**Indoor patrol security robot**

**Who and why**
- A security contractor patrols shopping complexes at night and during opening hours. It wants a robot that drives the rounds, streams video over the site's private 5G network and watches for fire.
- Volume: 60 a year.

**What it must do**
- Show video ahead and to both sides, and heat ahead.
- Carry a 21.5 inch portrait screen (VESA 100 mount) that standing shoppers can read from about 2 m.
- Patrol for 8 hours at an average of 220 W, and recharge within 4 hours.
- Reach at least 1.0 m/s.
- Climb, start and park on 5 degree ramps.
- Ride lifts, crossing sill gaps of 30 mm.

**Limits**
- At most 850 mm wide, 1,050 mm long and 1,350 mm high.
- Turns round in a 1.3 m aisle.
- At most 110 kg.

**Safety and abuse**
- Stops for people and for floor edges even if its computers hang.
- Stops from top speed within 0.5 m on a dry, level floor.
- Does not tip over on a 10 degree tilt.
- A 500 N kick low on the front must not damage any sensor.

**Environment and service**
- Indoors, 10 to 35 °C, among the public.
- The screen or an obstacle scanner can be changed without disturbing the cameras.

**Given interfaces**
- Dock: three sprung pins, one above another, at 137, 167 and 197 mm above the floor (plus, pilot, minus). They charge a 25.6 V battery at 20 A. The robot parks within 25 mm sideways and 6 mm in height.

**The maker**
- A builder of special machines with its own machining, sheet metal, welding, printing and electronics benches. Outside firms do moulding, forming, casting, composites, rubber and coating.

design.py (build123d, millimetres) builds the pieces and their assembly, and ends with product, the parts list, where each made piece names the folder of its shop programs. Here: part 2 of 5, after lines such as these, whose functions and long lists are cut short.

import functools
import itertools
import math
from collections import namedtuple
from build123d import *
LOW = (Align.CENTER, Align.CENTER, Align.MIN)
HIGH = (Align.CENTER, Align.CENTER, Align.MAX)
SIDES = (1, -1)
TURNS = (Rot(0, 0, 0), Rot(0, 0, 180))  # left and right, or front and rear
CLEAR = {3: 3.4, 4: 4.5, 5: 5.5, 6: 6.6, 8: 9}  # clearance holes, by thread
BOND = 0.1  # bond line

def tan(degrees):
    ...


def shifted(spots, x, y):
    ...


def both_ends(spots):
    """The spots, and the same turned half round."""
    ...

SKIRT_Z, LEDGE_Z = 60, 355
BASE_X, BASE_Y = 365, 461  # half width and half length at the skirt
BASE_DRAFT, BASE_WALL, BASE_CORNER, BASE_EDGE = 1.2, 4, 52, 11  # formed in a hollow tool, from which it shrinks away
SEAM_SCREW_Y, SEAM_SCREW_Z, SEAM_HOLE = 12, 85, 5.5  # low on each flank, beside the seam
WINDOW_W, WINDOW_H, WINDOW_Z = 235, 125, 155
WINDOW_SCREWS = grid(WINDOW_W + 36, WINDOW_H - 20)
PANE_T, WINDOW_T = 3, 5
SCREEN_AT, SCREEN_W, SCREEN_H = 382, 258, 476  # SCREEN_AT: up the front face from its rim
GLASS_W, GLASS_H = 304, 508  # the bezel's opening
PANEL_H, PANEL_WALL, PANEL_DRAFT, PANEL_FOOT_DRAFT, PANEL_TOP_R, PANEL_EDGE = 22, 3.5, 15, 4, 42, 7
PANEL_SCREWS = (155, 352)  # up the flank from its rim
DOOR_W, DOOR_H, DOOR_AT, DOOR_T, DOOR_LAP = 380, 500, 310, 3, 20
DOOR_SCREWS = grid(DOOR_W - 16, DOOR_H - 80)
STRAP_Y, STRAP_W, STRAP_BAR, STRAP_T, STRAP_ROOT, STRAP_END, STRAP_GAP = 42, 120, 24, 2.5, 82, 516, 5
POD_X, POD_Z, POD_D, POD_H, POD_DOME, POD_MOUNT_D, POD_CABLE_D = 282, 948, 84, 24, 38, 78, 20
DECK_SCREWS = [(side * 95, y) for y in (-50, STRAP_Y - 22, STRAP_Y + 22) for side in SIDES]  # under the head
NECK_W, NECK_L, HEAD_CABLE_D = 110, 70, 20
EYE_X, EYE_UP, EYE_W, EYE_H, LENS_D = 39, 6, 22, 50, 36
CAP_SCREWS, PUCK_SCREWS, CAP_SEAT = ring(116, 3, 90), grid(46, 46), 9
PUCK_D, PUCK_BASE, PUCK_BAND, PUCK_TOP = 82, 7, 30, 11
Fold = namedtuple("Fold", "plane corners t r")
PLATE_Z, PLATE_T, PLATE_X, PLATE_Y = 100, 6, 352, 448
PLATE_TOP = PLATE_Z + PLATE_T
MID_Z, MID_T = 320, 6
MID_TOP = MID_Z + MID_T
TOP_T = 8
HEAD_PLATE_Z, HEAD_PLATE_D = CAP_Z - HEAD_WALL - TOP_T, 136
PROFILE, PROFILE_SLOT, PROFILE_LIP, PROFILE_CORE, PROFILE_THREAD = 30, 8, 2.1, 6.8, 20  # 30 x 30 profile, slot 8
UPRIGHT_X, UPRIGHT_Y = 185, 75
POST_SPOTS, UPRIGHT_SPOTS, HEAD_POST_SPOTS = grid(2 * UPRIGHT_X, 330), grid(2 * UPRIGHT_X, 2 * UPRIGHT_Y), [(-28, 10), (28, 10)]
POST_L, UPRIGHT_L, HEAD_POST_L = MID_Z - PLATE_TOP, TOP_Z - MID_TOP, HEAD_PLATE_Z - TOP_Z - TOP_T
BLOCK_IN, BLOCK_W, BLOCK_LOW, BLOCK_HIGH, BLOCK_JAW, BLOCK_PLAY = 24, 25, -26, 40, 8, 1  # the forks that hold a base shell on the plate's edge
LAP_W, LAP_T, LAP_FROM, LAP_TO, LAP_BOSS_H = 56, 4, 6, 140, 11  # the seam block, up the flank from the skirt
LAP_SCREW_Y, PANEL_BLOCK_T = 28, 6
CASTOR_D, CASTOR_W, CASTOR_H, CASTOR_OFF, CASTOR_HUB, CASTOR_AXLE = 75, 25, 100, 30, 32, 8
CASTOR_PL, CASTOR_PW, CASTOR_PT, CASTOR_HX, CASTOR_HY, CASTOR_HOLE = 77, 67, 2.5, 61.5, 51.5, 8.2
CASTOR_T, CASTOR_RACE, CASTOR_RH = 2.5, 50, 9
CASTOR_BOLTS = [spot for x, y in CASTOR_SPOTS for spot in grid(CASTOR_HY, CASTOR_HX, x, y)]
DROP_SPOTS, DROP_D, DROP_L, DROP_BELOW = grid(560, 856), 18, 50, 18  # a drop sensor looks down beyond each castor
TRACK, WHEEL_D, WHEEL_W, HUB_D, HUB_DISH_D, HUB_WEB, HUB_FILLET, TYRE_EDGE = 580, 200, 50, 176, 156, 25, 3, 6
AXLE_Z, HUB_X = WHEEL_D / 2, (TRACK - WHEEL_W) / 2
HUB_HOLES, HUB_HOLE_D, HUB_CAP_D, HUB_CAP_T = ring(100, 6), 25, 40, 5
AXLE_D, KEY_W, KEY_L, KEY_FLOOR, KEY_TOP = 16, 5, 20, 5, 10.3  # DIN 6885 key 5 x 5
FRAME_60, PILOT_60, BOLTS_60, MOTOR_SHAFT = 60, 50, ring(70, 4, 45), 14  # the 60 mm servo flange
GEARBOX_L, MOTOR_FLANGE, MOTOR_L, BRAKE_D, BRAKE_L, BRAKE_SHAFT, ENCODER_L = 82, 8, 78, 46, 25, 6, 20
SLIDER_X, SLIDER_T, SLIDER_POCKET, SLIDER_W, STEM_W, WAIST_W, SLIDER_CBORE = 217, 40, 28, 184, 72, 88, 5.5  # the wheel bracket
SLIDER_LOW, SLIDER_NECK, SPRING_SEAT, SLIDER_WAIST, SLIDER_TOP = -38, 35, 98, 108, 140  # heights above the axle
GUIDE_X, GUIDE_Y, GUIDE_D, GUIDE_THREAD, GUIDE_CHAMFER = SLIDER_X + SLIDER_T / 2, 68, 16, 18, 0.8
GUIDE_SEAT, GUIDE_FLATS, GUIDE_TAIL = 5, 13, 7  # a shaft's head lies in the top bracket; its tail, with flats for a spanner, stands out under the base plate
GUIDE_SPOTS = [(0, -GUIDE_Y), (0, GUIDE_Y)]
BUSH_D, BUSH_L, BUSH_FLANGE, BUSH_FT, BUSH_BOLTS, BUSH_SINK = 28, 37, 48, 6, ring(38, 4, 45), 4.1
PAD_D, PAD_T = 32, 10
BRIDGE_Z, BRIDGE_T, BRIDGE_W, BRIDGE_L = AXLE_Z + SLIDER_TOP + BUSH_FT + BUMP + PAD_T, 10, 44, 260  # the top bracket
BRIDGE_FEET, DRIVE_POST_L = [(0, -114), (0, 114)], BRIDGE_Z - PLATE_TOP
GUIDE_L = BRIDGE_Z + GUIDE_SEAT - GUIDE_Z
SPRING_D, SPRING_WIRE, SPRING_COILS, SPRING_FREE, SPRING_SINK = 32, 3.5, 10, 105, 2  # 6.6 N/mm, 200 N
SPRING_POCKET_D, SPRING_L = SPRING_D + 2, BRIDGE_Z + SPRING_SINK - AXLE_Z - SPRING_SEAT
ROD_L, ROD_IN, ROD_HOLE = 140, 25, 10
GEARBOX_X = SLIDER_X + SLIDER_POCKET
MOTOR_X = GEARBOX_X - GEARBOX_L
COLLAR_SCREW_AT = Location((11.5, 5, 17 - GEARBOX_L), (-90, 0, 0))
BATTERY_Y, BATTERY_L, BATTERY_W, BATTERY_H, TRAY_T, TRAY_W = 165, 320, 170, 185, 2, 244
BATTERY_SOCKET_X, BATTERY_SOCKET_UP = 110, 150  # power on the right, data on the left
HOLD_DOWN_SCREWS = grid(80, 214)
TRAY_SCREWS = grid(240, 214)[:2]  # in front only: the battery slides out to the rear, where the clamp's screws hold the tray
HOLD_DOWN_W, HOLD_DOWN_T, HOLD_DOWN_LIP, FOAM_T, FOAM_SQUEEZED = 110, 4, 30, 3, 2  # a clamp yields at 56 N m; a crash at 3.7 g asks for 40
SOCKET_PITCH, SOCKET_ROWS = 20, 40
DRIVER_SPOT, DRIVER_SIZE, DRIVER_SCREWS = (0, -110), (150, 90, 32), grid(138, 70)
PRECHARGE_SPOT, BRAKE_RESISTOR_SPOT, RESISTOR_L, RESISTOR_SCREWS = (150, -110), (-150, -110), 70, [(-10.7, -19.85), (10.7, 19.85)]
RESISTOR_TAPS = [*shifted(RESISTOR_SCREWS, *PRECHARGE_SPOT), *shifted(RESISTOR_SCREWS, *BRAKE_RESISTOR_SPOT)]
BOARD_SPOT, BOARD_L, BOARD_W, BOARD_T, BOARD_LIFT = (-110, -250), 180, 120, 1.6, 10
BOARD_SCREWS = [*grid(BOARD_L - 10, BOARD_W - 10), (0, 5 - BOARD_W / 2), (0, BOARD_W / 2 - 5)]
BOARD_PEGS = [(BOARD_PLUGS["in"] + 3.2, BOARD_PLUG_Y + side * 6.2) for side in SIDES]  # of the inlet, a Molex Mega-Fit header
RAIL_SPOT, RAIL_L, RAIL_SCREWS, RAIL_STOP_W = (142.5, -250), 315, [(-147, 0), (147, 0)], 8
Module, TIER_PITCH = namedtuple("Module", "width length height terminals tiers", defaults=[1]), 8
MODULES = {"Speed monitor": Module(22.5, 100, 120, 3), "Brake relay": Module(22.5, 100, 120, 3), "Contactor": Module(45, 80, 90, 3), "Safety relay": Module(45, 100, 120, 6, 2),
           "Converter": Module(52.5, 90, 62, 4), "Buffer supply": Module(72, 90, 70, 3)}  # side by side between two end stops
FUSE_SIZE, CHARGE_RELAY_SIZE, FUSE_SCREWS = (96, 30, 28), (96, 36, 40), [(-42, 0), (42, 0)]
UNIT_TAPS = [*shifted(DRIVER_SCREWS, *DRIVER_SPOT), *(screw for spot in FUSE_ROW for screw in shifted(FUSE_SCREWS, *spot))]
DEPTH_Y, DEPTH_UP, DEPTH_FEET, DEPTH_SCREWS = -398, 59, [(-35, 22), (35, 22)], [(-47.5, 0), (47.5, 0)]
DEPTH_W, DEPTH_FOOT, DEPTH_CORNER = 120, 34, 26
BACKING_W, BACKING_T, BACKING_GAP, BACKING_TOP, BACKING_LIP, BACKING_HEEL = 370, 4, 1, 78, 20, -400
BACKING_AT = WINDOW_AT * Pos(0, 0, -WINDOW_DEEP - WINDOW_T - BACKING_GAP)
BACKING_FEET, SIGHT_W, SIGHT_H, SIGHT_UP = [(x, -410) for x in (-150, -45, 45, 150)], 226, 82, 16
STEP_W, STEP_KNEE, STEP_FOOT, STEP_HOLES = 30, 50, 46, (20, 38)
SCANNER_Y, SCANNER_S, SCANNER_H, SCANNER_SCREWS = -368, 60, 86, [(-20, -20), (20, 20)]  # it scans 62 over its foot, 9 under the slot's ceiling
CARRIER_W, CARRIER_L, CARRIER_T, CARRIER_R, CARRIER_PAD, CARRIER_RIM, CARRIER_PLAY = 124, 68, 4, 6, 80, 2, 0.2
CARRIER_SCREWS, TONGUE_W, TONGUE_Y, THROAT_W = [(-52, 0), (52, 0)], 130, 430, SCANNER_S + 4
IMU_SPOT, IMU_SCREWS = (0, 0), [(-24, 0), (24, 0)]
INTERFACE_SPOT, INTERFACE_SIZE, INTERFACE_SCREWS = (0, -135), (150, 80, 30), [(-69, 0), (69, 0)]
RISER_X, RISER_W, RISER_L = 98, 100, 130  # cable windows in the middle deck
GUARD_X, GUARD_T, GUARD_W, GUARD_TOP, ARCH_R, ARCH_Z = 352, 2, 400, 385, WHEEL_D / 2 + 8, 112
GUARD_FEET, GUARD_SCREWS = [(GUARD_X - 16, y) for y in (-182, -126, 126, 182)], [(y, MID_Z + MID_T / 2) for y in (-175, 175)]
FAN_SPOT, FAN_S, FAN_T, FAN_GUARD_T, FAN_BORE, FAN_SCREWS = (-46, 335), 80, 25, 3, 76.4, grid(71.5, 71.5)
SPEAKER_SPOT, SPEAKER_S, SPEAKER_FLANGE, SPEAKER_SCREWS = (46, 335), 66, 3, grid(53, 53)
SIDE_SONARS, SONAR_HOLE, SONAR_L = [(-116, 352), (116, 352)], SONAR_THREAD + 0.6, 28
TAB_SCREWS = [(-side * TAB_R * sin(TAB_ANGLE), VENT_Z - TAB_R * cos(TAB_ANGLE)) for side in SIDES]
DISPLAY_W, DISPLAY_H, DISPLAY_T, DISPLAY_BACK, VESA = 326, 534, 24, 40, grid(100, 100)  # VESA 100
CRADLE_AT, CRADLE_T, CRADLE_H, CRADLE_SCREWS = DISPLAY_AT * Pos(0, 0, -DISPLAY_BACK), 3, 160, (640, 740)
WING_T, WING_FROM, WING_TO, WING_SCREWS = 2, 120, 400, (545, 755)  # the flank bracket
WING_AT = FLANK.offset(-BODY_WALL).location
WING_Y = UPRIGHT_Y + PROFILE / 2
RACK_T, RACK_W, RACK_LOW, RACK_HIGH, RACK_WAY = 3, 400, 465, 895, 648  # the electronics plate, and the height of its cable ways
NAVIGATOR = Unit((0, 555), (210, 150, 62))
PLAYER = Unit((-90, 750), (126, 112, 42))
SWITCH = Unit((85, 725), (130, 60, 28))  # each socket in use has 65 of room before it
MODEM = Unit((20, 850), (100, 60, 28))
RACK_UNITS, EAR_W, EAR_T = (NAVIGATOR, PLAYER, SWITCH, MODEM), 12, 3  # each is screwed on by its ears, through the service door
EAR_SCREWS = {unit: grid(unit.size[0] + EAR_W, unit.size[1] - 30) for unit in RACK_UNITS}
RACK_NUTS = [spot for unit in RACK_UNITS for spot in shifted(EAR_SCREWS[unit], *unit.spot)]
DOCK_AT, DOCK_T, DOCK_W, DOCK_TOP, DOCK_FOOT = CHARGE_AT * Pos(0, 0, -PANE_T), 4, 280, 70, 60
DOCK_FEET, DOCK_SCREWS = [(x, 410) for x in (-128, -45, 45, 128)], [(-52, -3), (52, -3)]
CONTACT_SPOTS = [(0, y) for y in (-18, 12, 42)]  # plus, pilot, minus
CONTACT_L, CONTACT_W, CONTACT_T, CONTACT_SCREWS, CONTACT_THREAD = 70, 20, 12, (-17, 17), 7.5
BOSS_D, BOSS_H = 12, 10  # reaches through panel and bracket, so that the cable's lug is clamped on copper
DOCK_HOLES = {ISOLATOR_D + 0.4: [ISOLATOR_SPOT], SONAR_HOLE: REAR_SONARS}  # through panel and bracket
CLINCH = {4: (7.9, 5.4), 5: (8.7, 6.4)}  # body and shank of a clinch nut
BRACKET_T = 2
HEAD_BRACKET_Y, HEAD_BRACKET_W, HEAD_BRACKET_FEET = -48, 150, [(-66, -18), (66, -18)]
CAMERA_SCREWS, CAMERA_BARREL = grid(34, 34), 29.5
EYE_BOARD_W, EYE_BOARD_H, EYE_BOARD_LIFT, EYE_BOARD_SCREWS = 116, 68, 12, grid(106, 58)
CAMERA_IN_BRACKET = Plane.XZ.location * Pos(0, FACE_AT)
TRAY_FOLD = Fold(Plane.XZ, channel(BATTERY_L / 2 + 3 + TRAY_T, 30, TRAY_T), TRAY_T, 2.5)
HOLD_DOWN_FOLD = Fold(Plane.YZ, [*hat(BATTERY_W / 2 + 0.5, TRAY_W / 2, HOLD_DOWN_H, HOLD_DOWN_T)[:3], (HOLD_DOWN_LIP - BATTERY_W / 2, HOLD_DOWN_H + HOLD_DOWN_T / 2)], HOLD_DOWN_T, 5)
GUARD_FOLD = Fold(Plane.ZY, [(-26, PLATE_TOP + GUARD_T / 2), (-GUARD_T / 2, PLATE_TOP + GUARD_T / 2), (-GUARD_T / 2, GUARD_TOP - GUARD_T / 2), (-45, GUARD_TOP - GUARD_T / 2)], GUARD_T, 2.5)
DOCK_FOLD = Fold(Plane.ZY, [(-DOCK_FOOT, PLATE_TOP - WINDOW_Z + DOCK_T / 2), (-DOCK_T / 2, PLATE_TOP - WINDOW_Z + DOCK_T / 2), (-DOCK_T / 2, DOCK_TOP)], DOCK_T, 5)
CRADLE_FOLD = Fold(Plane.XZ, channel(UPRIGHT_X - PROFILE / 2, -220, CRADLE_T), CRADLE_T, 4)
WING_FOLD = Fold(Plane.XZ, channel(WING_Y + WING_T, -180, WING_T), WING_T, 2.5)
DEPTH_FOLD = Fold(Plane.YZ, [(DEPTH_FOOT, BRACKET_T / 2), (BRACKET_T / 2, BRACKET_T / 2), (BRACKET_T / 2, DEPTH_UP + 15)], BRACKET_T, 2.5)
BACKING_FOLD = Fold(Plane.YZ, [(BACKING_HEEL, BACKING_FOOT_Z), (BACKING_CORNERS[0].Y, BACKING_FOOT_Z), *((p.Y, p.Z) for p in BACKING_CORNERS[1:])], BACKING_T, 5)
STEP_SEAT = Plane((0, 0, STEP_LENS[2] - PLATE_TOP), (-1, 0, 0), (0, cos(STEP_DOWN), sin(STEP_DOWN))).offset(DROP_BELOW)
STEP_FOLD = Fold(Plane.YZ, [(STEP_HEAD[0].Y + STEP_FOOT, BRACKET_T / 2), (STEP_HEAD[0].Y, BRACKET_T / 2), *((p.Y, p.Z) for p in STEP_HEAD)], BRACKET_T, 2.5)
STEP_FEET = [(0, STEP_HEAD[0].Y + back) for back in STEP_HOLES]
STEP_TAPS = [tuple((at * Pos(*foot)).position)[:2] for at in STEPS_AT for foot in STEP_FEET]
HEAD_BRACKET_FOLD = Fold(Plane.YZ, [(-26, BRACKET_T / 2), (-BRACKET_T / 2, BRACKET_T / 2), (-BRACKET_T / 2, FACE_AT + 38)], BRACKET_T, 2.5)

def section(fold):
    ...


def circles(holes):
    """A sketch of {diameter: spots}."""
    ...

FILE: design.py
# ---------------------------------------------------------------- behind the shells
def make_shell_block():
    """A fork, bonded inside a base shell, that slides over the base plate's edge and rests on it. The wall lies toward +x."""
    def wall(height):
        return BLOCK_IN - (PLATE_TOP + height - SKIRT_Z) * tan(BASE_DRAFT) - BASE_WALL - BOND

    throat, gape = BLOCK_IN - BASE_X + PLATE_X + BLOCK_PLAY, PLATE_T + 0.5
    with BuildPart() as block:
        with BuildSketch(Plane.XZ):
            Polygon((-8, -gape - BLOCK_JAW), (wall(BLOCK_LOW) - 4, BLOCK_LOW), (wall(BLOCK_LOW), BLOCK_LOW),
                    (wall(BLOCK_HIGH), BLOCK_HIGH), (wall(BLOCK_HIGH) - 4, BLOCK_HIGH), (throat - 4, 2 * BLOCK_JAW), (-8, BLOCK_JAW), align=None)
            with Locations((throat, 0)):
                Rectangle(BLOCK_IN, gape, align=(Align.MAX, Align.MAX), mode=Mode.SUBTRACT)
        extrude(amount=BLOCK_W / 2, both=True)
        jaws = block.faces().filter_by(Plane.XY).filter_by_position(Axis.Z, -gape, 0)
        chamfer([edge for jaw in jaws for edge in jaw.edges() if edge.center().X < throat - 1], 2)
    return block.part


def make_seam_block():
    """Bonded inside one base shell, and lapped under the other, which is screwed to it. z = 0 lies on the shells, and x = 0 on the seam."""
    with BuildPart() as block:
        with BuildSketch():
            with Locations((0, LAP_FROM)):
                RectangleRounded(LAP_W, LAP_TO - LAP_FROM, 3, align=(Align.CENTER, Align.MIN))
        extrude(amount=-LAP_T)
        with BuildSketch(Plane.XZ):  # lead-in for the other shell
            Polygon((LAP_W / 2 - 8, 0), (LAP_W / 2, 0), (LAP_W / 2, -2.5), align=None)
        extrude(amount=-LAP_TO, mode=Mode.SUBTRACT)
        Box(LAP_W, LAP_TO, BOND, align=(Align.MAX, Align.MIN, Align.MAX), mode=Mode.SUBTRACT)
        with Locations((SEAM_SCREW_Y, SEAM_SCREW_Z - SKIRT_Z)):
            Cylinder(6, LAP_BOSS_H, align=HIGH)
            Hole(2.5)
    return block.part


def make_panel_block():
    """Clamps both upper shells to a flank bracket, and carries a side panel."""
    top = PANEL_H - PANEL_WALL
    with BuildPart() as block:
        with BuildSketch():
            SlotCenterToCenter(2 * LAP_SCREW_Y, 22)
            with Locations((-LAP_SCREW_Y, 0), (LAP_SCREW_Y, 0)):
                Circle(CLEAR[5] / 2, mode=Mode.SUBTRACT)
        extrude(amount=PANEL_BLOCK_T)
        Cylinder(9, top, align=LOW)
        with Locations((0, 0, top)):
            Hole(2.5, 10)
    return block.part


def make_wall_block():
    """Bonded inside the rear shell, for a screw of the service door or of a side camera's mount."""
    with BuildPart() as block:
        with BuildSketch():
            RectangleRounded(20, 40, 4)
        extrude(amount=-12)
        Hole(2.5, 10)
    return block.part


def make_service_door():
    with BuildPart() as door:
        with BuildSketch():
            RectangleRounded(DOOR_W, DOOR_H, 25)
            with Locations((0, DOOR_H / 4)):  # the warm air leaves here
                with GridLocations(120, 14, 2, 7):
                    SlotOverall(100, 4, mode=Mode.SUBTRACT)
            with Locations(*DOOR_SCREWS):
                Circle(CLEAR[4] / 2, mode=Mode.SUBTRACT)
        extrude(amount=DOOR_T)
    return door.part


def make_display_gasket():
    with BuildPart() as gasket:
        with BuildSketch():
            RectangleRounded(DISPLAY_W, DISPLAY_H, 4)
            RectangleRounded(GLASS_W + 8, GLASS_H + 10, 4, mode=Mode.SUBTRACT)
        extrude(amount=FOAM_T)
    return gasket.part


def make_charge_panel():
    """Insulating plate in the rear window, for the charge contacts, the isolator and two sonars."""
    screws = [(x + dx, y) for x, y in CONTACT_SPOTS for dx in CONTACT_SCREWS]
    with BuildPart() as panel:
        with BuildSketch():
            RectangleRounded(WINDOW_W + 14, WINDOW_H + 14, 4)
            add(circles({CLEAR[4]: screws + DOCK_SCREWS, BOSS_D + 1: CONTACT_SPOTS, **DOCK_HOLES}), mode=Mode.SUBTRACT)
        extrude(amount=-PANE_T)
    return panel.part


def make_dock_bracket():
    """Backs the charge panel under both ends of each contact, and leads the dock's push into the base plate. z = 0 is its outer face.

    Unbolted, it swings aside on its leads and frees the battery's way.
    """
    with BuildPart() as bracket:
        extrude(section(DOCK_FOLD), DOCK_W / 2, both=True)
        fillet(bracket.edges().filter_by(Axis.Z).group_by(Axis.Y)[-1], 8)
        with BuildSketch():  # 4 clear of the live screws
            with Locations(CONTACT_SPOTS[1]):
                RectangleRounded(2 * CONTACT_SCREWS[1] + 15, CONTACT_SPOTS[2][1] - CONTACT_SPOTS[0][1] + CONTACT_W, 4)
            add(circles({CLINCH[4][1]: DOCK_SCREWS, **DOCK_HOLES}))
        extrude(amount=-DOCK_T, mode=Mode.SUBTRACT)
        with Locations(*[DOCK_AT.inverse() * Pos(x, y, PLATE_TOP) for x, y in DOCK_FEET]):
            Cylinder(CLEAR[6] / 2, 3 * DOCK_T, mode=Mode.SUBTRACT)
    return bracket.part


def contact_outline():
    with BuildSketch() as outline:
        RectangleRounded(CONTACT_L, CONTACT_W, 4)
    return outline.sketch


def make_charge_contact():
    with BuildPart() as contact:
        extrude(contact_outline(), CONTACT_T)
        chamfer(contact.faces().sort_by(Axis.Z)[-1].edges(), 1)
        Cylinder(BOSS_D / 2, BOSS_H, align=HIGH)
        with Locations((0, 0, -BOSS_H), *[(x, 0) for x in CONTACT_SCREWS]):
            Cylinder(2, CONTACT_THREAD, align=LOW, mode=Mode.SUBTRACT)
            Cylinder(1.65, CONTACT_THREAD + 2, align=LOW, mode=Mode.SUBTRACT)
    return contact.part

# ---------------------------------------------------------------- frame
# Tapped holes of the plates, {thread: spots}.
BASE_PLATE_TAPS = {
    3: [*shifted(BOARD_SCREWS, *BOARD_SPOT), *RESISTOR_TAPS],
    4: [*UNIT_TAPS, *shifted(RAIL_SCREWS, *RAIL_SPOT), *shifted(DEPTH_FEET, 0, DEPTH_Y), *STEP_TAPS],
    5: both_ends(GUARD_FEET),
    6: [*shifted(TRAY_SCREWS + HOLD_DOWN_SCREWS, 0, BATTERY_Y), *DOCK_FEET, *BACKING_FEET]}
MIDDLE_UNIT_TAPS = [*shifted(IMU_SCREWS, *IMU_SPOT), *shifted(INTERFACE_SCREWS, *INTERFACE_SPOT)]
MIDDLE_DECK_TAPS = {4: [*MIDDLE_UNIT_TAPS, *both_ends(shifted(CARRIER_SCREWS, 0, SCANNER_Y))]}
TOP_PLATE_TAPS = {5: DECK_SCREWS}
HEAD_PLATE_TAPS = {4: CAP_SCREWS}
GUIDE_SEATS, DRIVE_POST_SPOTS = (both_ends(shifted(spots, GUIDE_X, 0)) for spots in (GUIDE_SPOTS, BRIDGE_FEET))
SUNK_M8 = 17.9  # ISO 10642
EDGE_THREAD = 9


def make_base_plate():
    with BuildPart() as plate:
        with BuildSketch():
            RectangleRounded(2 * PLATE_X, 2 * PLATE_Y, 42)
            with Locations((0, -PLATE_Y), (0, PLATE_Y)):  # for the window frames
                RectangleRounded(WINDOW_W + 95, 46, 10, mode=Mode.SUBTRACT)
            for turn in TURNS:  # for motor, wheel bracket and wheel, open to the edge
                for inner, wide in ((MOTOR_X - MOTOR_L - BRAKE_L - ENCODER_L - 8, STEM_W + 12), (HUB_X - 5, 2 * ARCH_R)):
                    with Locations(turn * Pos(inner, 0)):
                        RectangleRounded(PLATE_X, wide, 6, align=(Align.MIN, Align.CENTER), mode=Mode.SUBTRACT)
            add(circles({CLEAR[8]: CASTOR_BOLTS + POST_SPOTS + DRIVE_POST_SPOTS, DROP_D + 0.5: DROP_SPOTS}), mode=Mode.SUBTRACT)
            add(circles(BASE_PLATE_TAPS), mode=Mode.SUBTRACT)
        extrude(amount=PLATE_T)
        with Locations(*[(x, y, PLATE_T) for x, y in GUIDE_SEATS]):  # H7: the guide shafts slide in, and these seats set the wheels' toe
            CounterSinkHole(GUIDE_D / 2, GUIDE_D / 2 + 0.5, counter_sink_angle=90)
    return plate.part


def carrier_outline(width, play=0):
    with BuildSketch(mode=Mode.PRIVATE) as outline:
        RectangleRounded(width + 2 * play, CARRIER_L + 2 * play, CARRIER_R + play)
    return outline.sketch


def carrier_pocket():
    with BuildSketch() as pocket:
        RectangleRounded(SCANNER_S + CARRIER_PLAY, SCANNER_S + CARRIER_PLAY, 4)
    return pocket.sketch


def make_lidar_carrier():
    """z = 0 lies under the middle deck. With a base shell off and two screws out, it drops 18 with its lidar and comes out at the end."""
    with BuildPart() as carrier:
        extrude(carrier_outline(CARRIER_W), -CARRIER_T)
        extrude(carrier_outline(CARRIER_PAD), MID_T + CARRIER_RIM)
        extrude(Plane.XY.offset(MID_T) * carrier_pocket(), CARRIER_RIM, mode=Mode.SUBTRACT)
        chamfer(carrier.faces().sort_by(Axis.Z)[-1].edges(), 0.5)
        with Locations(*SCANNER_SCREWS):
            Hole(CLEAR[3] / 2)
        with Locations(*CARRIER_SCREWS):
            Hole(CLEAR[4] / 2)
    return carrier.part


def make_middle_deck():
    """Carries the upper frame; its tongues carry the 2D lidars and its arms steady the side guards."""
    reach = GUARD_X - GUARD_T
    with BuildPart() as deck:
        with BuildSketch():
            Rectangle(2 * UPRIGHT_X + 50, 380)
            RectangleRounded(TONGUE_W, 2 * TONGUE_Y, 10)
            for turn in TURNS:  # a window for each lidar's carrier, with a throat through which the lidar leaves
                add(turn * Pos(0, SCANNER_Y) * carrier_outline(CARRIER_PAD, CARRIER_PLAY), mode=Mode.SUBTRACT)
                with Locations(turn * Pos(0, SCANNER_Y)):
                    Rectangle(THROAT_W, TONGUE_Y, align=(Align.CENTER, Align.MAX), mode=Mode.SUBTRACT)
            with Locations(*[(0, y) for y, _ in GUARD_SCREWS]):
                Rectangle(2 * reach, 30)
            with Locations((-RISER_X, 0), (RISER_X, 0)):
                RectangleRounded(RISER_W, RISER_L, 20, mode=Mode.SUBTRACT)
            add(circles({CLEAR[8]: POST_SPOTS + UPRIGHT_SPOTS}), mode=Mode.SUBTRACT)
            add(circles(MIDDLE_DECK_TAPS), mode=Mode.SUBTRACT)
        extrude(amount=MID_T)
        with Locations(*[turn * Location((reach, y, MID_T / 2), (0, 90, 0)) for turn in TURNS for y, _ in GUARD_SCREWS]):
            Cylinder(1.5, EDGE_THREAD, align=HIGH, mode=Mode.SUBTRACT)
            Cylinder(1.25, EDGE_THREAD + 2, align=HIGH, mode=Mode.SUBTRACT)
    return deck.part


def make_top_plate():
    with BuildPart() as plate:
        with BuildSketch():
            RectangleRounded(2 * UPRIGHT_X + 40, 2 * UPRIGHT_Y + 40, 12)
            with Locations((-150, 0), (150, 0)):
                RectangleRounded(70, 100, 15, mode=Mode.SUBTRACT)
            with Locations((0, -22)):
                SlotOverall(70, 20, mode=Mode.SUBTRACT)
            add(circles({CLEAR[8]: HEAD_POST_SPOTS, **TOP_PLATE_TAPS}), mode=Mode.SUBTRACT)
        extrude(amount=TOP_T)
        with Locations(*[(x, y, TOP_T) for x, y in UPRIGHT_SPOTS]):
            CounterSinkHole(CLEAR[8] / 2, SUNK_M8 / 2, counter_sink_angle=90)
    return plate.part


def make_head_plate():
    with BuildPart() as plate:
        with BuildSketch():
            Circle(HEAD_PLATE_D / 2)
            add(circles({HEAD_CABLE_D: [(0, 0)], **HEAD_PLATE_TAPS}), mode=Mode.SUBTRACT)
        extrude(amount=TOP_T)
        with Locations(*[(x, y, TOP_T) for x, y in HEAD_POST_SPOTS]):
            CounterSinkHole(CLEAR[8] / 2, SUNK_M8 / 2, counter_sink_angle=90)
    return plate.part


@functools.cache
def profile_section():
    face = PROFILE / 2
    half = [(face + 1, PROFILE_SLOT / 2), (face - PROFILE_LIP, PROFILE_SLOT / 2), (face - PROFILE_LIP, 8.25), (10.2, 8.25), (6, 4)]
    with BuildSketch() as profile:
        RectangleRounded(PROFILE, PROFILE, 2)
        with PolarLocations(0, 4):
            Polygon(*half, *((u, -v) for u, v in reversed(half)), align=None, mode=Mode.SUBTRACT)
        Circle(PROFILE_CORE / 2, mode=Mode.SUBTRACT)
        with GridLocations(23.2, 23.2, 2, 2):
            Circle(1.7, mode=Mode.SUBTRACT)
    return profile.sketch


def post(length):
    """A length of profile, tapped M8 at both ends."""
    with BuildPart() as cut:
        extrude(profile_section(), length)
        with Locations((0, 0, 0), (0, 0, length - PROFILE_THREAD)):
            Cylinder(4, PROFILE_THREAD, align=LOW, mode=Mode.SUBTRACT)
    return cut.part


def make_base_post():
    return post(POST_L)


def make_drive_post():
    return post(DRIVE_POST_L)


# Cross holes set the heights of flank brackets, electronics plate and display.
UPRIGHT_HOLES = [Plane((0, 0, z - MID_TOP), z_dir=way) for heights, way in ((WING_SCREWS, (0, 1, 0)), (CRADLE_SCREWS, (1, 0, 0))) for z in heights]


def make_upright():
    with BuildPart() as upright:
        add(post(UPRIGHT_L))
        with Locations(*UPRIGHT_HOLES):
            Cylinder(CLEAR[6] / 2, PROFILE, mode=Mode.SUBTRACT)
    return upright.part


def make_head_post():
    return post(HEAD_POST_L)


def seen_from(place, point):
    """A point of the robot in the coordinates of a piece that stands at place."""
    return Plane(place).to_local_coords(Vector(point))


def make_flank_bracket():
    """Ties a front and a rear upright together, and carries the shells' flanks. z = 0 lies on the shells."""
    root = UPRIGHT_X - PROFILE / 2 + 1
    tips = [seen_from(WING_AT, (root, 0, z)) for z in (WING_SCREWS[1] + 28, WING_SCREWS[0] - 25)]
    with BuildPart() as bracket:
        extrude(section(WING_FOLD), WING_TO + 50, dir=(0, 1, 0))
        with BuildSketch(Plane.YZ) as side:
            Polygon((WING_FROM, 1), (WING_TO, 1), (WING_TO, -14), *((p.Y, p.Z) for p in tips), (WING_FROM, -14), align=None)
            fillet([v for v in side.vertices() if v.Y < -20], 8)
            middle = seen_from(WING_AT, (UPRIGHT_X + 58, 0, sum(WING_SCREWS) / 2 - 20))
            with Locations((middle.Y, middle.Z)):
                SlotOverall(130, 50, mode=Mode.SUBTRACT)
            add(circles({CLEAR[6]: [(p.Y, p.Z) for p in (seen_from(WING_AT, (UPRIGHT_X, 0, z)) for z in WING_SCREWS)]}), mode=Mode.SUBTRACT)
        extrude(amount=2 * WING_Y, both=True, mode=Mode.INTERSECT)
        with Locations(*[(side * LAP_SCREW_Y, at) for side in SIDES for at in PANEL_SCREWS]):
            Hole(CLINCH[5][1] / 2, 2 * WING_T)
    return bracket.part


def make_display_cradle():
    """z = 0 lies on the display's back."""
    tips = [seen_from(CRADLE_AT, (0, PROFILE / 2 - UPRIGHT_Y - 2, z)) for z in (CRADLE_SCREWS[1] + 25, CRADLE_SCREWS[0] - 25)]
    half = CRADLE_H / 2
    with BuildPart() as cradle:
        extrude(section(CRADLE_FOLD), CRADLE_H, both=True)
        with BuildSketch(Plane.YZ) as side:
            Polygon((-half, 1), (half, 1), (half, -18), *((p.Y, p.Z) for p in tips), (-half, -18), align=None)
            fillet([v for v in side.vertices() if v.Y < -20], 8)
            add(circles({CLEAR[6]: [(p.Y, p.Z) for p in (seen_from(CRADLE_AT, (0, -UPRIGHT_Y, z)) for z in CRADLE_SCREWS)]}), mode=Mode.SUBTRACT)
        extrude(amount=UPRIGHT_X, both=True, mode=Mode.INTERSECT)
        extrude(circles({CLEAR[4]: VESA, 60: [(-105, 0), (0, 0), (105, 0)]}), -CRADLE_T, mode=Mode.SUBTRACT)
    return cradle.part


def make_electronics_plate():
    with BuildPart() as plate:
        with BuildSketch():
            with Locations((0, (RACK_LOW + RACK_HIGH) / 2)):
                RectangleRounded(RACK_W, RACK_HIGH - RACK_LOW, 10)
            with Locations((-88, RACK_WAY), (88, RACK_WAY)):  # cable ways
                SlotOverall(110, 28, mode=Mode.SUBTRACT)
            add(circles({CLEAR[6]: [(side * UPRIGHT_X, z) for side in SIDES for z in WING_SCREWS], CLINCH[4][1]: RACK_NUTS}), mode=Mode.SUBTRACT)
        extrude(amount=RACK_T)
    return plate.part


def make_side_guard():
    """The black wall seen through a side vent: it keeps fingers from the wheel, and bridges the wheel's notch. z = 0 is its outer face."""
    with BuildPart() as guard:
        extrude(section(GUARD_FOLD), GUARD_W / 2, both=True)
        with BuildSketch():  # the wheel comes off through this arch
            with Locations((0, ARCH_Z)):
                Circle(ARCH_R)
                Rectangle(2 * ARCH_R, ARCH_R, align=(Align.CENTER, Align.MAX))
        extrude(amount=-ARCH_R, mode=Mode.SUBTRACT)
        with BuildSketch() as grille:
            for spot, d in ((FAN_SPOT, 72), (SPEAKER_SPOT, 54)):
                for k in range(-4, 5):
                    if abs(7 * k) < d / 2 - 3:
                        with Locations((spot[0], spot[1] + 7 * k)):
                            SlotOverall(round(math.sqrt(d * d - (14 * k) ** 2)), 3.5)
            add(circles({CLEAR[3]: [*GUARD_SCREWS, *shifted(FAN_SCREWS, *FAN_SPOT), *shifted(SPEAKER_SCREWS, *SPEAKER_SPOT)],
                         CLINCH[5][1]: TAB_SCREWS, SONAR_HOLE: SIDE_SONARS}))
        extrude(grille.sketch, -GUARD_T, mode=Mode.SUBTRACT)
        with Locations(*[Location((y, PLATE_TOP, x - GUARD_X), (90, 0, 0)) for x, y in GUARD_FEET]):
            Cylinder(CLEAR[5] / 2, 4 * GUARD_T, mode=Mode.SUBTRACT)
    return guard.part


def make_battery_tray():
    with BuildPart() as tray:
        extrude(section(TRAY_FOLD), TRAY_W / 2, both=True)
        extrude(circles({CLEAR[6]: TRAY_SCREWS + HOLD_DOWN_SCREWS, 110: [(-80, 0), (80, 0)]}), TRAY_T, mode=Mode.SUBTRACT)
    return tray.part


def make_battery_clamp():
    with BuildPart() as clamp:
        extrude(section(HOLD_DOWN_FOLD), HOLD_DOWN_W / 2, both=True)
        extrude(circles({CLEAR[6]: HOLD_DOWN_SCREWS}), HOLD_DOWN_T, mode=Mode.SUBTRACT)
    return clamp.part


def make_battery_pad():
    """Under a battery clamp's lip."""
    with BuildPart() as pad:
        with BuildSketch():
            RectangleRounded(HOLD_DOWN_W / 2, HOLD_DOWN_LIP - 8, 3)
        extrude(amount=-FOAM_T)
    return pad.part

def make_depth_bracket():
    with BuildPart() as bracket:
        extrude(section(DEPTH_FOLD), DEPTH_W / 2, both=True)
        chamfer(bracket.edges().filter_by(Axis.Z).group_by(Axis.Y)[-1], DEPTH_CORNER)  # clear of the step brackets
        extrude(circles({CLEAR[4]: DEPTH_FEET}), BRACKET_T, mode=Mode.SUBTRACT)
        extrude(Plane.XZ * circles({CLEAR[4]: shifted(DEPTH_SCREWS, 0, DEPTH_UP), 18: [(0, DEPTH_UP)]}), -BRACKET_T, mode=Mode.SUBTRACT)
    return bracket.part


def make_step_bracket():
    """Aims a step sensor at the floor ahead."""
    with BuildPart() as bracket:
        extrude(section(STEP_FOLD), STEP_W / 2, both=True)
        extrude(circles({CLEAR[4]: STEP_FEET}), BRACKET_T, mode=Mode.SUBTRACT)
        with Locations(STEP_SEAT):
            Hole((DROP_D + 0.5) / 2, BRACKET_T)
    return bracket.part


def make_window_backing():
    """Takes a push on the front pane into the base plate, past the depth camera and the step sensors."""
    with BuildPart() as backing:
        extrude(section(BACKING_FOLD), BACKING_W / 2, both=True)
        with BuildSketch(Plane(BACKING_AT)):
            with Locations((0, SIGHT_UP)):
                RectangleRounded(SIGHT_W, SIGHT_H, 8)
            with Locations(*WINDOW_SCREWS[2:]):  # room for the heads of the pane's upper screws
                Circle(5)
        extrude(amount=2 * BACKING_T, both=True, mode=Mode.SUBTRACT)
        with Locations(*[(x, y, PLATE_TOP) for x, y in BACKING_FEET]):
            Cylinder(CLEAR[6] / 2, 3 * BACKING_T, mode=Mode.SUBTRACT)
    return backing.part


def make_head_bracket():
    """Holds the head camera behind it and the eye board before it."""
    with BuildPart() as bracket:
        extrude(section(HEAD_BRACKET_FOLD), HEAD_BRACKET_W / 2, both=True)
        extrude(circles({CLEAR[3]: HEAD_BRACKET_FEET}), BRACKET_T, mode=Mode.SUBTRACT)
        holes = circles({LENS_D + 1: [(0, 0)], CLEAR[3]: CAMERA_SCREWS, 4.2: EYE_BOARD_SCREWS})
        extrude(CAMERA_IN_BRACKET * holes, BRACKET_T, mode=Mode.SUBTRACT)
    return bracket.part


# ---------------------------------------------------------------- drive unit
def slider_outline():
    half = [(STEM_W / 2, SLIDER_LOW), (STEM_W / 2, SLIDER_NECK), (SLIDER_W / 2, SLIDER_NECK), (SLIDER_W / 2, SLIDER_TOP), (WAIST_W / 2, SLIDER_TOP), (WAIST_W / 2, SLIDER_WAIST)]
    with BuildSketch() as outline:
        Polygon(*half, *((-x, y) for x, y in reversed(half)), align=None)
        outer = [v for v in outline.vertices() if abs(v.X) == SLIDER_W / 2 or v.Y == SLIDER_TOP]
        fillet(outer, 3)
        fillet([v for v in outline.vertices() if abs(v.X) <= WAIST_W / 2 and v.Y <= SLIDER_WAIST], 8)
    return outline.sketch


def gearbox_pocket():
    with BuildSketch() as pocket:
        RectangleRounded(FRAME_60 + 3, FRAME_60 + 3, 8)
    return pocket.sketch


SLIDER_HEAD = Plane((0, SLIDER_TOP, SLIDER_T / 2), (1, 0, 0), (0, 1, 0))  # the seats of the upper bushes' flanges
SLIDER_CHIN = Plane((0, SLIDER_NECK, SLIDER_T / 2), (1, 0, 0), (0, -1, 0))  # and of the lower ones'
BUSH_SPOTS = [(-GUIDE_Y, 0), (GUIDE_Y, 0)]
BUSH_SCREWS, BUSH_THREAD = [spot for x, y in BUSH_SPOTS for spot in shifted(BUSH_BOLTS, x, y)], 10


def make_wheel_bracket():
    """Carries the gearbox and slides on the guide shafts. The origin is on the axle, at the inner face."""
    with BuildPart() as bracket:
        extrude(slider_outline(), SLIDER_T)
        extrude(gearbox_pocket(), SLIDER_POCKET, mode=Mode.SUBTRACT)
        Hole(PILOT_60 / 2)
        with Locations((0, 0, SLIDER_POCKET)):
            Cone(PILOT_60 / 2 + 0.5, PILOT_60 / 2, 0.5, align=LOW, mode=Mode.SUBTRACT)
        with Locations(*[(x, y, SLIDER_T) for x, y in BOLTS_60]):
            CounterBoreHole(CLEAR[5] / 2, 5, SLIDER_CBORE)
        with Locations(SLIDER_HEAD.offset(SLIDER_WAIST - SLIDER_TOP)):
            Hole(SPRING_POCKET_D / 2, SLIDER_WAIST - SPRING_SEAT)
        with Locations(SLIDER_HEAD.offset(SPRING_SEAT - SLIDER_TOP)):
            CounterBoreHole(3.4, 4, ROD_IN + 2, ROD_IN + 5)
        with Locations(SLIDER_HEAD, SLIDER_CHIN):
            with Locations(*BUSH_SPOTS):
                CounterSinkHole(BUSH_D / 2, BUSH_D / 2 + 0.5, SLIDER_TOP - SLIDER_NECK, 90)
            with Locations(*BUSH_SCREWS):
                CounterBoreHole(1.65, 2, BUSH_THREAD, BUSH_THREAD + 3)
    return bracket.part


def bridge_outline():
    with BuildSketch() as outline:
        RectangleRounded(BRIDGE_W, BRIDGE_L, 6)
    return outline.sketch


def make_top_bracket():
    """Lies on two drive posts, and holds the guide shafts in H7 seats and the spring in a pocket. z = 0 is its underside.

    Without its two screws, the drive unit lifts 15 and comes out sideways with its spring captive.
    """
    with BuildPart() as bracket:
        extrude(bridge_outline(), BRIDGE_T)
        with Locations(Rot(180, 0, 0)):
            CounterBoreHole(ROD_HOLE / 2, SPRING_POCKET_D / 2, SPRING_SINK)
            with Locations(*GUIDE_SPOTS):
                CounterSinkHole(GUIDE_D / 2, GUIDE_D / 2 + 0.5, GUIDE_SEAT, 90)
            with Locations(*GUIDE_SPOTS, *BRIDGE_FEET):
                Hole(CLEAR[8] / 2)
    return bracket.part


def make_guide_shaft():
    with BuildPart() as shaft:
        Cylinder(GUIDE_D / 2, GUIDE_L, align=LOW)
        chamfer(shaft.edges().filter_by(GeomType.CIRCLE), GUIDE_CHAMFER)
        with Locations((0, 0, GUIDE_L)):
            CounterBoreHole(3.4, 4, GUIDE_THREAD, GUIDE_THREAD + 4)
        with PolarLocations(GUIDE_FLATS / 2, 2):
            Box(GUIDE_D, GUIDE_D, GUIDE_TAIL, align=(Align.MIN, Align.CENTER, Align.MIN), mode=Mode.SUBTRACT)
    return shaft.part


def tube(outer, inner, length):
    with BuildPart() as part:
        Cylinder(outer / 2, length, align=LOW)
        Hole(inner / 2)
    return part.part


def make_spring():
    return tube(SPRING_D, SPRING_D - 2 * SPRING_WIRE, SPRING_L)


def make_bump_pad():
    return tube(PAD_D, GUIDE_D + 1, PAD_T)


def make_wheel_hub():
    with BuildPart() as hub:
        with BuildSketch(Plane.XZ) as half:
            Polygon((AXLE_D / 2, 0), (HUB_D / 2, 0), (HUB_D / 2, WHEEL_W), (HUB_DISH_D / 2, WHEEL_W), (HUB_DISH_D / 2, HUB_WEB), (AXLE_D / 2, HUB_WEB), align=None)
            fillet([v for v in half.vertices() if v.Y == HUB_WEB and v.X > AXLE_D], HUB_FILLET)
            chamfer(half.vertices().group_by(Axis.Y)[0].sort_by(Axis.X)[0], 0.5)
        revolve(axis=Axis.Z)
        with Locations(*HUB_HOLES):
            Hole(HUB_HOLE_D / 2)
        Box(KEY_TOP, KEY_W, HUB_WEB, align=(Align.MIN, Align.CENTER, Align.MIN), mode=Mode.SUBTRACT)
    return hub.part


def make_tyre():
    """Rubber, cured on the primed hub."""
    with BuildPart() as tyre:
        Cylinder(WHEEL_D / 2, WHEEL_W, align=LOW)
        fillet(tyre.edges().filter_by(GeomType.CIRCLE), TYRE_EDGE)
        Hole(HUB_D / 2)
    return tyre.part


def make_hub_cap():
    with BuildPart() as cap:
        Cylinder(HUB_CAP_D / 2, HUB_CAP_T, align=LOW)
        chamfer(cap.edges().group_by(Axis.Z)[-1], 1)
        Hole(CLEAR[6] / 2)
    return cap.part


# ---------------------------------------------------------------- circuit boards
def make_power_board():
    with BuildPart() as board:
        with BuildSketch():
            Rectangle(BOARD_L, BOARD_W)
            add(circles({3.2: BOARD_SCREWS, 3: BOARD_PEGS}), mode=Mode.SUBTRACT)
        extrude(amount=BOARD_T)
    return board.part


def make_eye_board():
    with BuildPart() as board:
        with BuildSketch():
            Rectangle(EYE_BOARD_W, EYE_BOARD_H)
            add(circles({3.2: EYE_BOARD_SCREWS, LENS_D + 2: [(0, 0)]}), mode=Mode.SUBTRACT)
        extrude(amount=BOARD_T)
    return board.part


# ---------------------------------------------------------------- bought units
def make_gearbox_case():
    """z = 0 is the output flange's face."""
    with BuildPart() as case:
        for z, length in ((0, 22), (22 - GEARBOX_L, 22)):
            with BuildSketch(Plane.XY.offset(z)):
                RectangleRounded(FRAME_60, FRAME_60, 7)
            extrude(amount=-length)
        Cylinder(FRAME_60 / 2 - 1, GEARBOX_L, align=HIGH)
        Cylinder(PILOT_60 / 2 - 0.015, 4, align=LOW)
        Hole(10.03)
        with Locations((0, 0, -20)):
            Cylinder(21, GEARBOX_L, align=HIGH, mode=Mode.SUBTRACT)
        with Locations(*BOLTS_60):
            Hole(2.5, 12)
        with Locations(*[(x, y, -GEARBOX_L) for x, y in BOLTS_60]):
            Cylinder(2, 11, align=LOW, mode=Mode.SUBTRACT)
        with Locations((0, 0, -GEARBOX_L)):
            Cylinder(PILOT_60 / 2, 4, align=LOW, mode=Mode.SUBTRACT)
        with Locations(COLLAR_SCREW_AT):  # for the key that tightens the collar
            Cylinder(4, FRAME_60, align=LOW, mode=Mode.SUBTRACT)
    return case.part


SHOULDER = HUB_X - GEARBOX_X  # of the output shaft, from the flange
AXLE_END = SHOULDER + HUB_WEB - 1
KEY_AT = Location((KEY_FLOOR, 0, (SHOULDER + AXLE_END) / 2), (0, 90, 0))


def make_gearbox_output():
    with BuildPart() as output:
        Cylinder(AXLE_D / 2 - 0.01, AXLE_END, align=LOW)
        chamfer(output.edges().group_by(Axis.Z)[-1], 0.5)
        with Locations((0, 0, SHOULDER)):
            Cylinder(10, SHOULDER + 21, align=HIGH)
        with Locations((0, 0, -20.1)):
            Cylinder(20, 24, align=HIGH)  # planet carrier
        with Locations((0, 0, -44.1)):
            Cylinder(5.5, 14, align=LOW, mode=Mode.SUBTRACT)
        with Locations((0, 0, AXLE_END)):
            Hole(3, 14)
        with BuildSketch(Plane(KEY_AT)):
            SlotOverall(KEY_L, KEY_W)
        extrude(amount=KEY_W, mode=Mode.SUBTRACT)
    return output.part


def make_gearbox_input():
    """Sun gear with its slit clamping collar."""
    with BuildPart() as sun:
        with Locations((0, 0, 6 - GEARBOX_L)):
            Cylinder(18, 30, align=LOW)
            Cylinder(5, 45, align=LOW)
            Cylinder(MOTOR_SHAFT / 2, 25, align=LOW, mode=Mode.SUBTRACT)
            Box(20, 1, 25, align=(Align.MIN, Align.CENTER, Align.MIN), mode=Mode.SUBTRACT)
        with Locations(COLLAR_SCREW_AT):
            Cylinder(4, 20, align=LOW, mode=Mode.SUBTRACT)
            CounterBoreHole(2, CLEAR[4] / 2, 5, 20)
    return sun.part


MOTOR_PLUG = (0, FRAME_60 / 2 + 10, -50)


def make_motor_stator():
    """z = 0 is the flange's face."""
    with BuildPart() as stator:
        with BuildSketch():
            RectangleRounded(FRAME_60, FRAME_60, 7)
            add(circles({CLEAR[4]: BOLTS_60}), mode=Mode.SUBTRACT)
        extrude(amount=-MOTOR_FLANGE)
        Cylinder(FRAME_60 / 2 - 1, MOTOR_L, align=HIGH)
        Cylinder(PILOT_60 / 2 - 0.015, 3, align=LOW)
        with Locations(MOTOR_PLUG):
            Box(22, 14, 36, align=(Align.CENTER, Align.MAX, Align.CENTER))  # sockets for power, brake and encoder
        Hole(MOTOR_SHAFT / 2 + 0.03)
        with Locations((0, 0, -12)):
            Cylinder(15.5, MOTOR_L - 24, align=HIGH, mode=Mode.SUBTRACT)
    return stator.part


def make_motor_rotor():
    with BuildPart() as rotor:
        with Locations((0, 0, 30)):
            Cylinder(MOTOR_SHAFT / 2, MOTOR_L + 29, align=HIGH)
            Cylinder(BRAKE_SHAFT / 2, 30 + MOTOR_L + BRAKE_L + 10, align=HIGH)
        with Locations((0, 0, -12.1)):
            Cylinder(15, MOTOR_L - 24.2, align=HIGH)
    return rotor.part


def make_motor_brake():
    return tube(BRAKE_D, BRAKE_SHAFT + 0.2, BRAKE_L)


def make_motor_encoder():
    with BuildPart() as encoder:
        Cylinder(BRAKE_D / 2, ENCODER_L, align=HIGH)
        fillet(encoder.edges().group_by(Axis.Z)[0], 3)
        Hole(BRAKE_SHAFT / 2 + 0.1, 12)
    return encoder.part


def make_key():
    with BuildPart() as key:
        with BuildSketch():
            SlotOverall(KEY_L, KEY_W)
        extrude(amount=KEY_W)
    return key.part


def make_ball_bush():
    """z = 0 is the flange's seat, and the sleeve stands above it."""
    with BuildPart() as bush:
        with Locations((0, 0, -BUSH_FT)):
            Cylinder(BUSH_D / 2, BUSH_L, align=LOW)
            chamfer(bush.edges().filter_by(GeomType.CIRCLE), 0.02 * BUSH_D)
            Cylinder(BUSH_FLANGE / 2, BUSH_FT, align=LOW)
        with Locations(*[Location((x, y, -BUSH_FT), (180, 0, 0)) for x, y in BUSH_BOLTS]):
            CounterBoreHole(CLEAR[4] / 2, 3.75, BUSH_SINK, BUSH_FT)
        with Locations((0, 0, -BUSH_FT), (0, 0, BUSH_L - BUSH_FT - 0.03 * BUSH_D)):  # the end seals lie a little inside
            Cylinder(0.3 * BUSH_D + 0.2 * GUIDE_D, 0.03 * BUSH_D, align=LOW, mode=Mode.SUBTRACT)
        Hole(GUIDE_D / 2 + 0.02)
    return bush.part


CASTOR_WHEEL_AT = Location((-CASTOR_OFF, 0, CASTOR_D / 2 - CASTOR_H), (90, 0, 0))


def make_castor_plate():
    with BuildPart() as plate:
        with Locations((0, 0, -CASTOR_PT / 2)):
            Box(CASTOR_PL, CASTOR_PW, CASTOR_PT)
        fillet(plate.edges().filter_by(Axis.Z), 2.5 * CASTOR_PT)
        with GridLocations(CASTOR_HX, CASTOR_HY, 2, 2):
            Hole(CASTOR_HOLE / 2)
        with Locations((0, 0, -CASTOR_PT)):  # upper ball race
            Cone(0.36 * CASTOR_RACE, 0.46 * CASTOR_RACE, 0.45 * CASTOR_RH, rotation=(180, 0, 0), align=LOW)
        floor = CASTOR_PT + CASTOR_RH + CASTOR_T
        with Locations((0, 0, -floor / 2 - 0.2)):  # king pin, riveted under the fork
            Cylinder(CASTOR_AXLE / 2 + 1, floor + 0.4 - CASTOR_PT)
        with Locations((0, 0, -floor - 0.2)):
            Cone(0.8 * CASTOR_AXLE + 1, 0.6 * CASTOR_AXLE, 0.3 * CASTOR_AXLE, rotation=(180, 0, 0), align=LOW)
        Cylinder(0.8 * CASTOR_AXLE, CASTOR_PT, mode=Mode.SUBTRACT)  # the pin's head lies sunk in the plate
    return plate.part


def make_castor_fork():
    top, axle = -CASTOR_PT - CASTOR_RH, CASTOR_D / 2 - CASTOR_H
    with BuildPart() as fork:
        with BuildSketch(Plane.YZ):  # bent sheet: a crown and two legs
            with Locations((0, top - CASTOR_H)):
                RectangleRounded(CASTOR_HUB + 2 * CASTOR_T, 2 * CASTOR_H, 2.5 * CASTOR_T)
                RectangleRounded(CASTOR_HUB, 2 * CASTOR_H - 2 * CASTOR_T, 1.5 * CASTOR_T, mode=Mode.SUBTRACT)
        extrude(amount=2 * CASTOR_D, both=True)
        with BuildSketch(Plane.XZ):  # outline from the side
            with Locations((-CASTOR_OFF, axle)):
                Circle(1.3 * CASTOR_AXLE)
            with Locations((0, top - CASTOR_RH / 2)):
                Rectangle(CASTOR_RACE, CASTOR_RH)
            make_hull()
        extrude(amount=CASTOR_D, both=True, mode=Mode.INTERSECT)
        with Locations((0, 0, top)):  # lower ball race
            Cone(CASTOR_RACE / 2, 0.46 * CASTOR_RACE, 0.5 * CASTOR_RH, align=LOW)
        with Locations((0, 0, top)):
            Cylinder(CASTOR_AXLE / 2 + 1.1, 3 * CASTOR_RH, mode=Mode.SUBTRACT)
        with Locations(Location((-CASTOR_OFF, 0, axle), (90, 0, 0))):
            Cylinder(CASTOR_AXLE / 2, CASTOR_HUB + 2 * CASTOR_T + 1.6 * CASTOR_AXLE)
        for side in (-1, 1):  # bolt head and nut
            with BuildSketch(Plane((-CASTOR_OFF, side * (CASTOR_HUB / 2 + CASTOR_T), axle), (1, 0, 0), (0, side, 0))):
                RegularPolygon(0.8 * CASTOR_AXLE, 6, major_radius=False)
            extrude(amount=0.65 * CASTOR_AXLE)
    return fork.part


def make_castor_wheel():
    with BuildPart() as wheel:
        with Locations(CASTOR_WHEEL_AT):
            Cylinder(CASTOR_D / 2, CASTOR_W)
        fillet(wheel.edges().filter_by(GeomType.CIRCLE), 0.16 * CASTOR_W)
        for side in (-1, 1):
            with Locations(Location((-CASTOR_OFF, side * CASTOR_W / 2, CASTOR_D / 2 - CASTOR_H), (90, 0, 0))):
                Cylinder(0.38 * CASTOR_D, 0.06 * CASTOR_W, mode=Mode.SUBTRACT)  # the rim lies in from the tread
                Cylinder(0.33 * CASTOR_D, 0.6 * CASTOR_W, mode=Mode.SUBTRACT)
        with Locations(CASTOR_WHEEL_AT):
            Cylinder(0.9 * CASTOR_AXLE + 2, CASTOR_HUB - 0.4)
            Cylinder(CASTOR_AXLE / 2 + 0.1, 2 * CASTOR_HUB, mode=Mode.SUBTRACT)
    return wheel.part


def make_battery():
    with BuildPart() as battery:
        with BuildSketch():
            RectangleRounded(BATTERY_L, BATTERY_W, 8)
        extrude(amount=BATTERY_H)
        chamfer(battery.faces().sort_by(Axis.Z)[-1].edges(), 3)
        for side in SIDES:
            with Locations((side * BATTERY_SOCKET_X, BATTERY_W / 2, BATTERY_SOCKET_UP)):
                Box(36, 24, 18)
                Box(28, 30, 10, align=(Align.CENTER, Align.MIN, Align.CENTER), mode=Mode.SUBTRACT)
            with BuildSketch(Plane.YZ.offset(side * BATTERY_SOCKET_X)):  # a handle under each socket
                with Locations((BATTERY_W / 2, 70)):
                    RectangleRounded(90, 130, 16)
                    RectangleRounded(66, 106, 8, mode=Mode.SUBTRACT)
            extrude(amount=9, both=True)
    return battery.part


def flanged_unit(size, screws, sockets, rows=1, flange=4):
    """A housing on a flange with screw holes, with rows of sockets on its top."""
    length, width, height = size
    with BuildPart() as unit:
        with BuildSketch():
            RectangleRounded(length, width, 3)
            add(circles({CLEAR[4]: screws}), mode=Mode.SUBTRACT)
        extrude(amount=flange)
        Box(2 * screws[-1][0] - 12, width, height, align=LOW)
        chamfer(unit.faces().sort_by(Axis.Z)[-1].edges(), 1.5)
        with Locations((0, 0, height)):
            with GridLocations(SOCKET_PITCH, SOCKET_ROWS, sockets, rows):
                Box(14, 12, 12, mode=Mode.SUBTRACT)
    return unit.part


def make_motor_driver():
    return flanged_unit(DRIVER_SIZE, DRIVER_SCREWS, 6, 2)


def make_interface_unit():
    return flanged_unit(INTERFACE_SIZE, INTERFACE_SCREWS, 6, 2)


def make_fuse_holder():
    return flanged_unit(FUSE_SIZE, FUSE_SCREWS, 3)


def make_charge_relay():
    return flanged_unit(CHARGE_RELAY_SIZE, FUSE_SCREWS, 3)


def make_resistor():
    """Wire-wound, in a 50 W aluminium housing."""
    with BuildPart() as resistor:
        Box(15, 50, 15, align=LOW)
        chamfer(resistor.edges().filter_by(Axis.Y).group_by(Axis.Z)[-1], 3)
        with BuildSketch():
            with Locations(*RESISTOR_SCREWS):
                Rectangle(8, 10)
                Circle(1.6, mode=Mode.SUBTRACT)
        extrude(amount=2)
        with Locations((0, 0, 8)):
            Cylinder(1.2, RESISTOR_L, rotation=(90, 0, 0))
    return resistor.part


def make_inertial_sensor():
    return flanged_unit((58, 36, 20), IMU_SCREWS, 1)


def rack_unit(unit, sockets, fins=0):
    """A box with two ears and a row of sockets in its upper and lower edges."""
    length, width, height = unit.size
    with BuildPart() as box:
        with BuildSketch():
            RectangleRounded(length, width, 5)
        extrude(amount=height)
        with BuildSketch():
            RectangleRounded(length + 2 * EAR_W, width - 14, 3)
            add(circles({CLEAR[4]: EAR_SCREWS[unit]}), mode=Mode.SUBTRACT)
        extrude(amount=EAR_T)
        if fins:
            with Locations((0, 0, height)):
                with GridLocations((length - 14) / fins, 0, fins, 1):
                    Box(6, width, 24, mode=Mode.SUBTRACT)
        with Locations((0, 0, 16)):
            with GridLocations(SOCKET_PITCH, width, sockets, 2):
                Box(14, 12, 11, mode=Mode.SUBTRACT)
    return box.part


def make_navigation_computer():
    return rack_unit(NAVIGATOR, 8, 18)


def make_screen_computer():
    return rack_unit(PLAYER, 4, 10)


def make_network_switch():
    return rack_unit(SWITCH, 4)


def make_modem():
    return rack_unit(MODEM, 4)


def make_antenna():
    with BuildPart() as antenna:
        with BuildSketch():
            RectangleRounded(22, 110, 3)
        extrude(amount=-2)
    return antenna.part


def make_rail():
    """35 x 7.5 top-hat rail, IEC 60715."""
    with BuildPart() as rail:
        extrude(section(Fold(Plane.YZ, [(-17.5, 7), (-13, 7), (-13, 0.5), (13, 0.5), (13, 7), (17.5, 7)], 1, 0.5)), RAIL_L / 2, both=True)
        with Locations(*RAIL_SCREWS):
            Hole(CLEAR[4] / 2)
    return rail.part


def on_rail(width, length, height):
    """A block whose two catches snap under the rail's lips. z = 0 is the rail's back."""
    with BuildPart() as block:
        with Locations((0, 0, 7.5)):
            Box(width, length, height - 7.5, align=LOW)
            with GridLocations(0, 37, 1, 2):
                Box(width, 6, 26, mode=Mode.SUBTRACT)
        with BuildSketch(Plane.YZ):
            Polygon((17.5, 21), (17.5, 6.5), (16.9, 6.5), (17.7, 4), (18.7, 4), (18.7, 21), align=None)
            mirror(about=Plane.YZ)
        extrude(amount=width / 2, both=True)
    return block.part


def rail_unit(name):
    width, length, height, terminals, tiers = MODULES[name]
    with BuildPart() as module:
        add(on_rail(width, length, height - 20))
        with Locations((0, 0, height - 20)):
            Box(width, length / 2, 20, align=LOW)
            for tier in range(tiers):
                with GridLocations(width / terminals, 0.75 * length + 2 * tier * TIER_PITCH, terminals, 2):
                    Hole(3, 6)
    return module.part


def make_safety_relay():
    return rail_unit("Safety relay")


def make_speed_monitor():
    return rail_unit("Speed monitor")


def make_brake_relay():
    return rail_unit("Brake relay")


def make_contactor():
    return rail_unit("Contactor")


def make_converter():
    return rail_unit("Converter")


def make_buffer_supply():
    return rail_unit("Buffer supply")


def make_rail_stop():
    return on_rail(RAIL_STOP_W, 48, 35)


def make_fan():
    """z = 0 is the inlet's face."""
    with BuildPart() as fan:
        with BuildSketch():
            RectangleRounded(FAN_S, FAN_S, 4)
            add(circles({FAN_BORE: [(0, 0)], 4.3: FAN_SCREWS}), mode=Mode.SUBTRACT)
        extrude(amount=FAN_T)
        with Locations((0, 0, FAN_T)):
            Cylinder(17.5, FAN_T - 2, align=HIGH)
            with PolarLocations(0, 2, 0, 180):
                Box(FAN_S - 2, 4, 3, align=HIGH)
        with Locations((0, 0, 11)):
            with PolarLocations(26, 7):
                Box(20, 18, 1.2, rotation=(40, 0, 0))
    return fan.part


def make_fan_guard():
    with BuildPart() as guard:
        with BuildSketch():
            RectangleRounded(FAN_S, FAN_S, 4)
            for r in (37, 29, 21):
                Circle(r, mode=Mode.SUBTRACT)
                Circle(r - 6)
            with PolarLocations(0, 2, 45, 180):
                Rectangle(FAN_S, 3)
            add(circles({4.3: FAN_SCREWS}), mode=Mode.SUBTRACT)
        extrude(amount=FAN_GUARD_T)
    return guard.part


def make_grommet():
    """z = 0 is the sheet's outer face."""
    r = POD_CABLE_D / 2
    with BuildPart() as grommet:
        with BuildSketch(Plane.XZ):
            Polygon((r - 2, 1.5), (r - 2, -STRAP_T - 2), (r - 0.5, -STRAP_T - 2), (r + 0.6, -STRAP_T), (r, -STRAP_T), (r, 0), (r + 2, 0), (r + 2, 1.5), align=None)
        revolve(axis=Axis.Z)
    return grommet.part


def make_loudspeaker():
    """z = 0 is the flange's front."""
    with BuildPart() as speaker:
        with BuildSketch():
            RectangleRounded(SPEAKER_S, SPEAKER_S, 6)
            add(circles({3.6: SPEAKER_SCREWS}), mode=Mode.SUBTRACT)
        extrude(amount=SPEAKER_FLANGE)
        Cone(30.5, 20, 22, align=LOW)
        with Locations((0, 0, 22)):
            Cylinder(22.5, 14, align=LOW)
        Cone(28, 8, 14, align=LOW, mode=Mode.SUBTRACT)
    return speaker.part


def make_display_housing():
    """Open-frame monitor with a black mask round its panel. z = 0 is its face."""
    with BuildPart() as housing:
        with BuildSketch():
            RectangleRounded(DISPLAY_W, DISPLAY_H, 4)
        extrude(amount=-DISPLAY_T)
        with BuildSketch():
            RectangleRounded(220, 260, 10)
        extrude(amount=-DISPLAY_BACK)
        Box(SCREEN_W + 2.4, SCREEN_H + 2.4, 2, align=HIGH, mode=Mode.SUBTRACT)
        with Locations(*[(x, y, -DISPLAY_BACK) for x, y in VESA]):
            Cylinder(2, 10, align=LOW, mode=Mode.SUBTRACT)
    return housing.part


def make_display_panel():
    with BuildPart() as panel:
        Box(SCREEN_W, SCREEN_H, 2, align=HIGH)
    return panel.part


def make_depth_camera():
    """z = 0 is its back."""
    with BuildPart() as camera:
        with BuildSketch():
            SlotOverall(124, 29)
        extrude(amount=26)
        with Locations(*[(x, 0, 26) for x in (-47, -15, 15, 47)]):
            Hole(5, 1.5)
        with Locations(*DEPTH_SCREWS):
            Cylinder(2, 8, align=LOW, mode=Mode.SUBTRACT)
    return camera.part


def make_slot_lidar():
    with BuildPart() as lidar:
        with BuildSketch():
            RectangleRounded(SCANNER_S, SCANNER_S, 4)
        extrude(amount=38)
        with Locations((0, 0, 38)):
            Cone(27, 23, SCANNER_H - 38, align=LOW)
        with Locations(*SCANNER_SCREWS):
            Cylinder(1.5, 6, align=LOW, mode=Mode.SUBTRACT)
    return lidar.part


def make_drop_sensor():
    """z = 0 is the seat of its upper nut."""
    with BuildPart() as sensor:
        with Locations((0, 0, -DROP_BELOW)):
            Cylinder(DROP_D / 2, DROP_L, align=LOW)
            Cylinder(DROP_D / 2 - 2, 1, align=LOW, mode=Mode.SUBTRACT)  # its lens
        chamfer(sensor.edges().group_by(Axis.Z)[-1], 1)
    return sensor.part


def make_puck_base():
    with BuildPart() as base:
        Cylinder(PUCK_D / 2, PUCK_BASE, align=LOW)
        chamfer(base.edges().group_by(Axis.Z)[0], 3)
        Cylinder(36, PUCK_BASE + 5, align=LOW)
        with Locations(*PUCK_SCREWS):
            Cylinder(2, 9, align=LOW, mode=Mode.SUBTRACT)
    return base.part


def make_puck_window():
    return tube(PUCK_D - 1, 72, PUCK_BAND)


def make_puck_top():
    with BuildPart() as top:
        Cylinder(PUCK_D / 2 + 0.5, PUCK_TOP, align=LOW)
        fillet(top.edges().group_by(Axis.Z)[-1], 2)
    return top.part
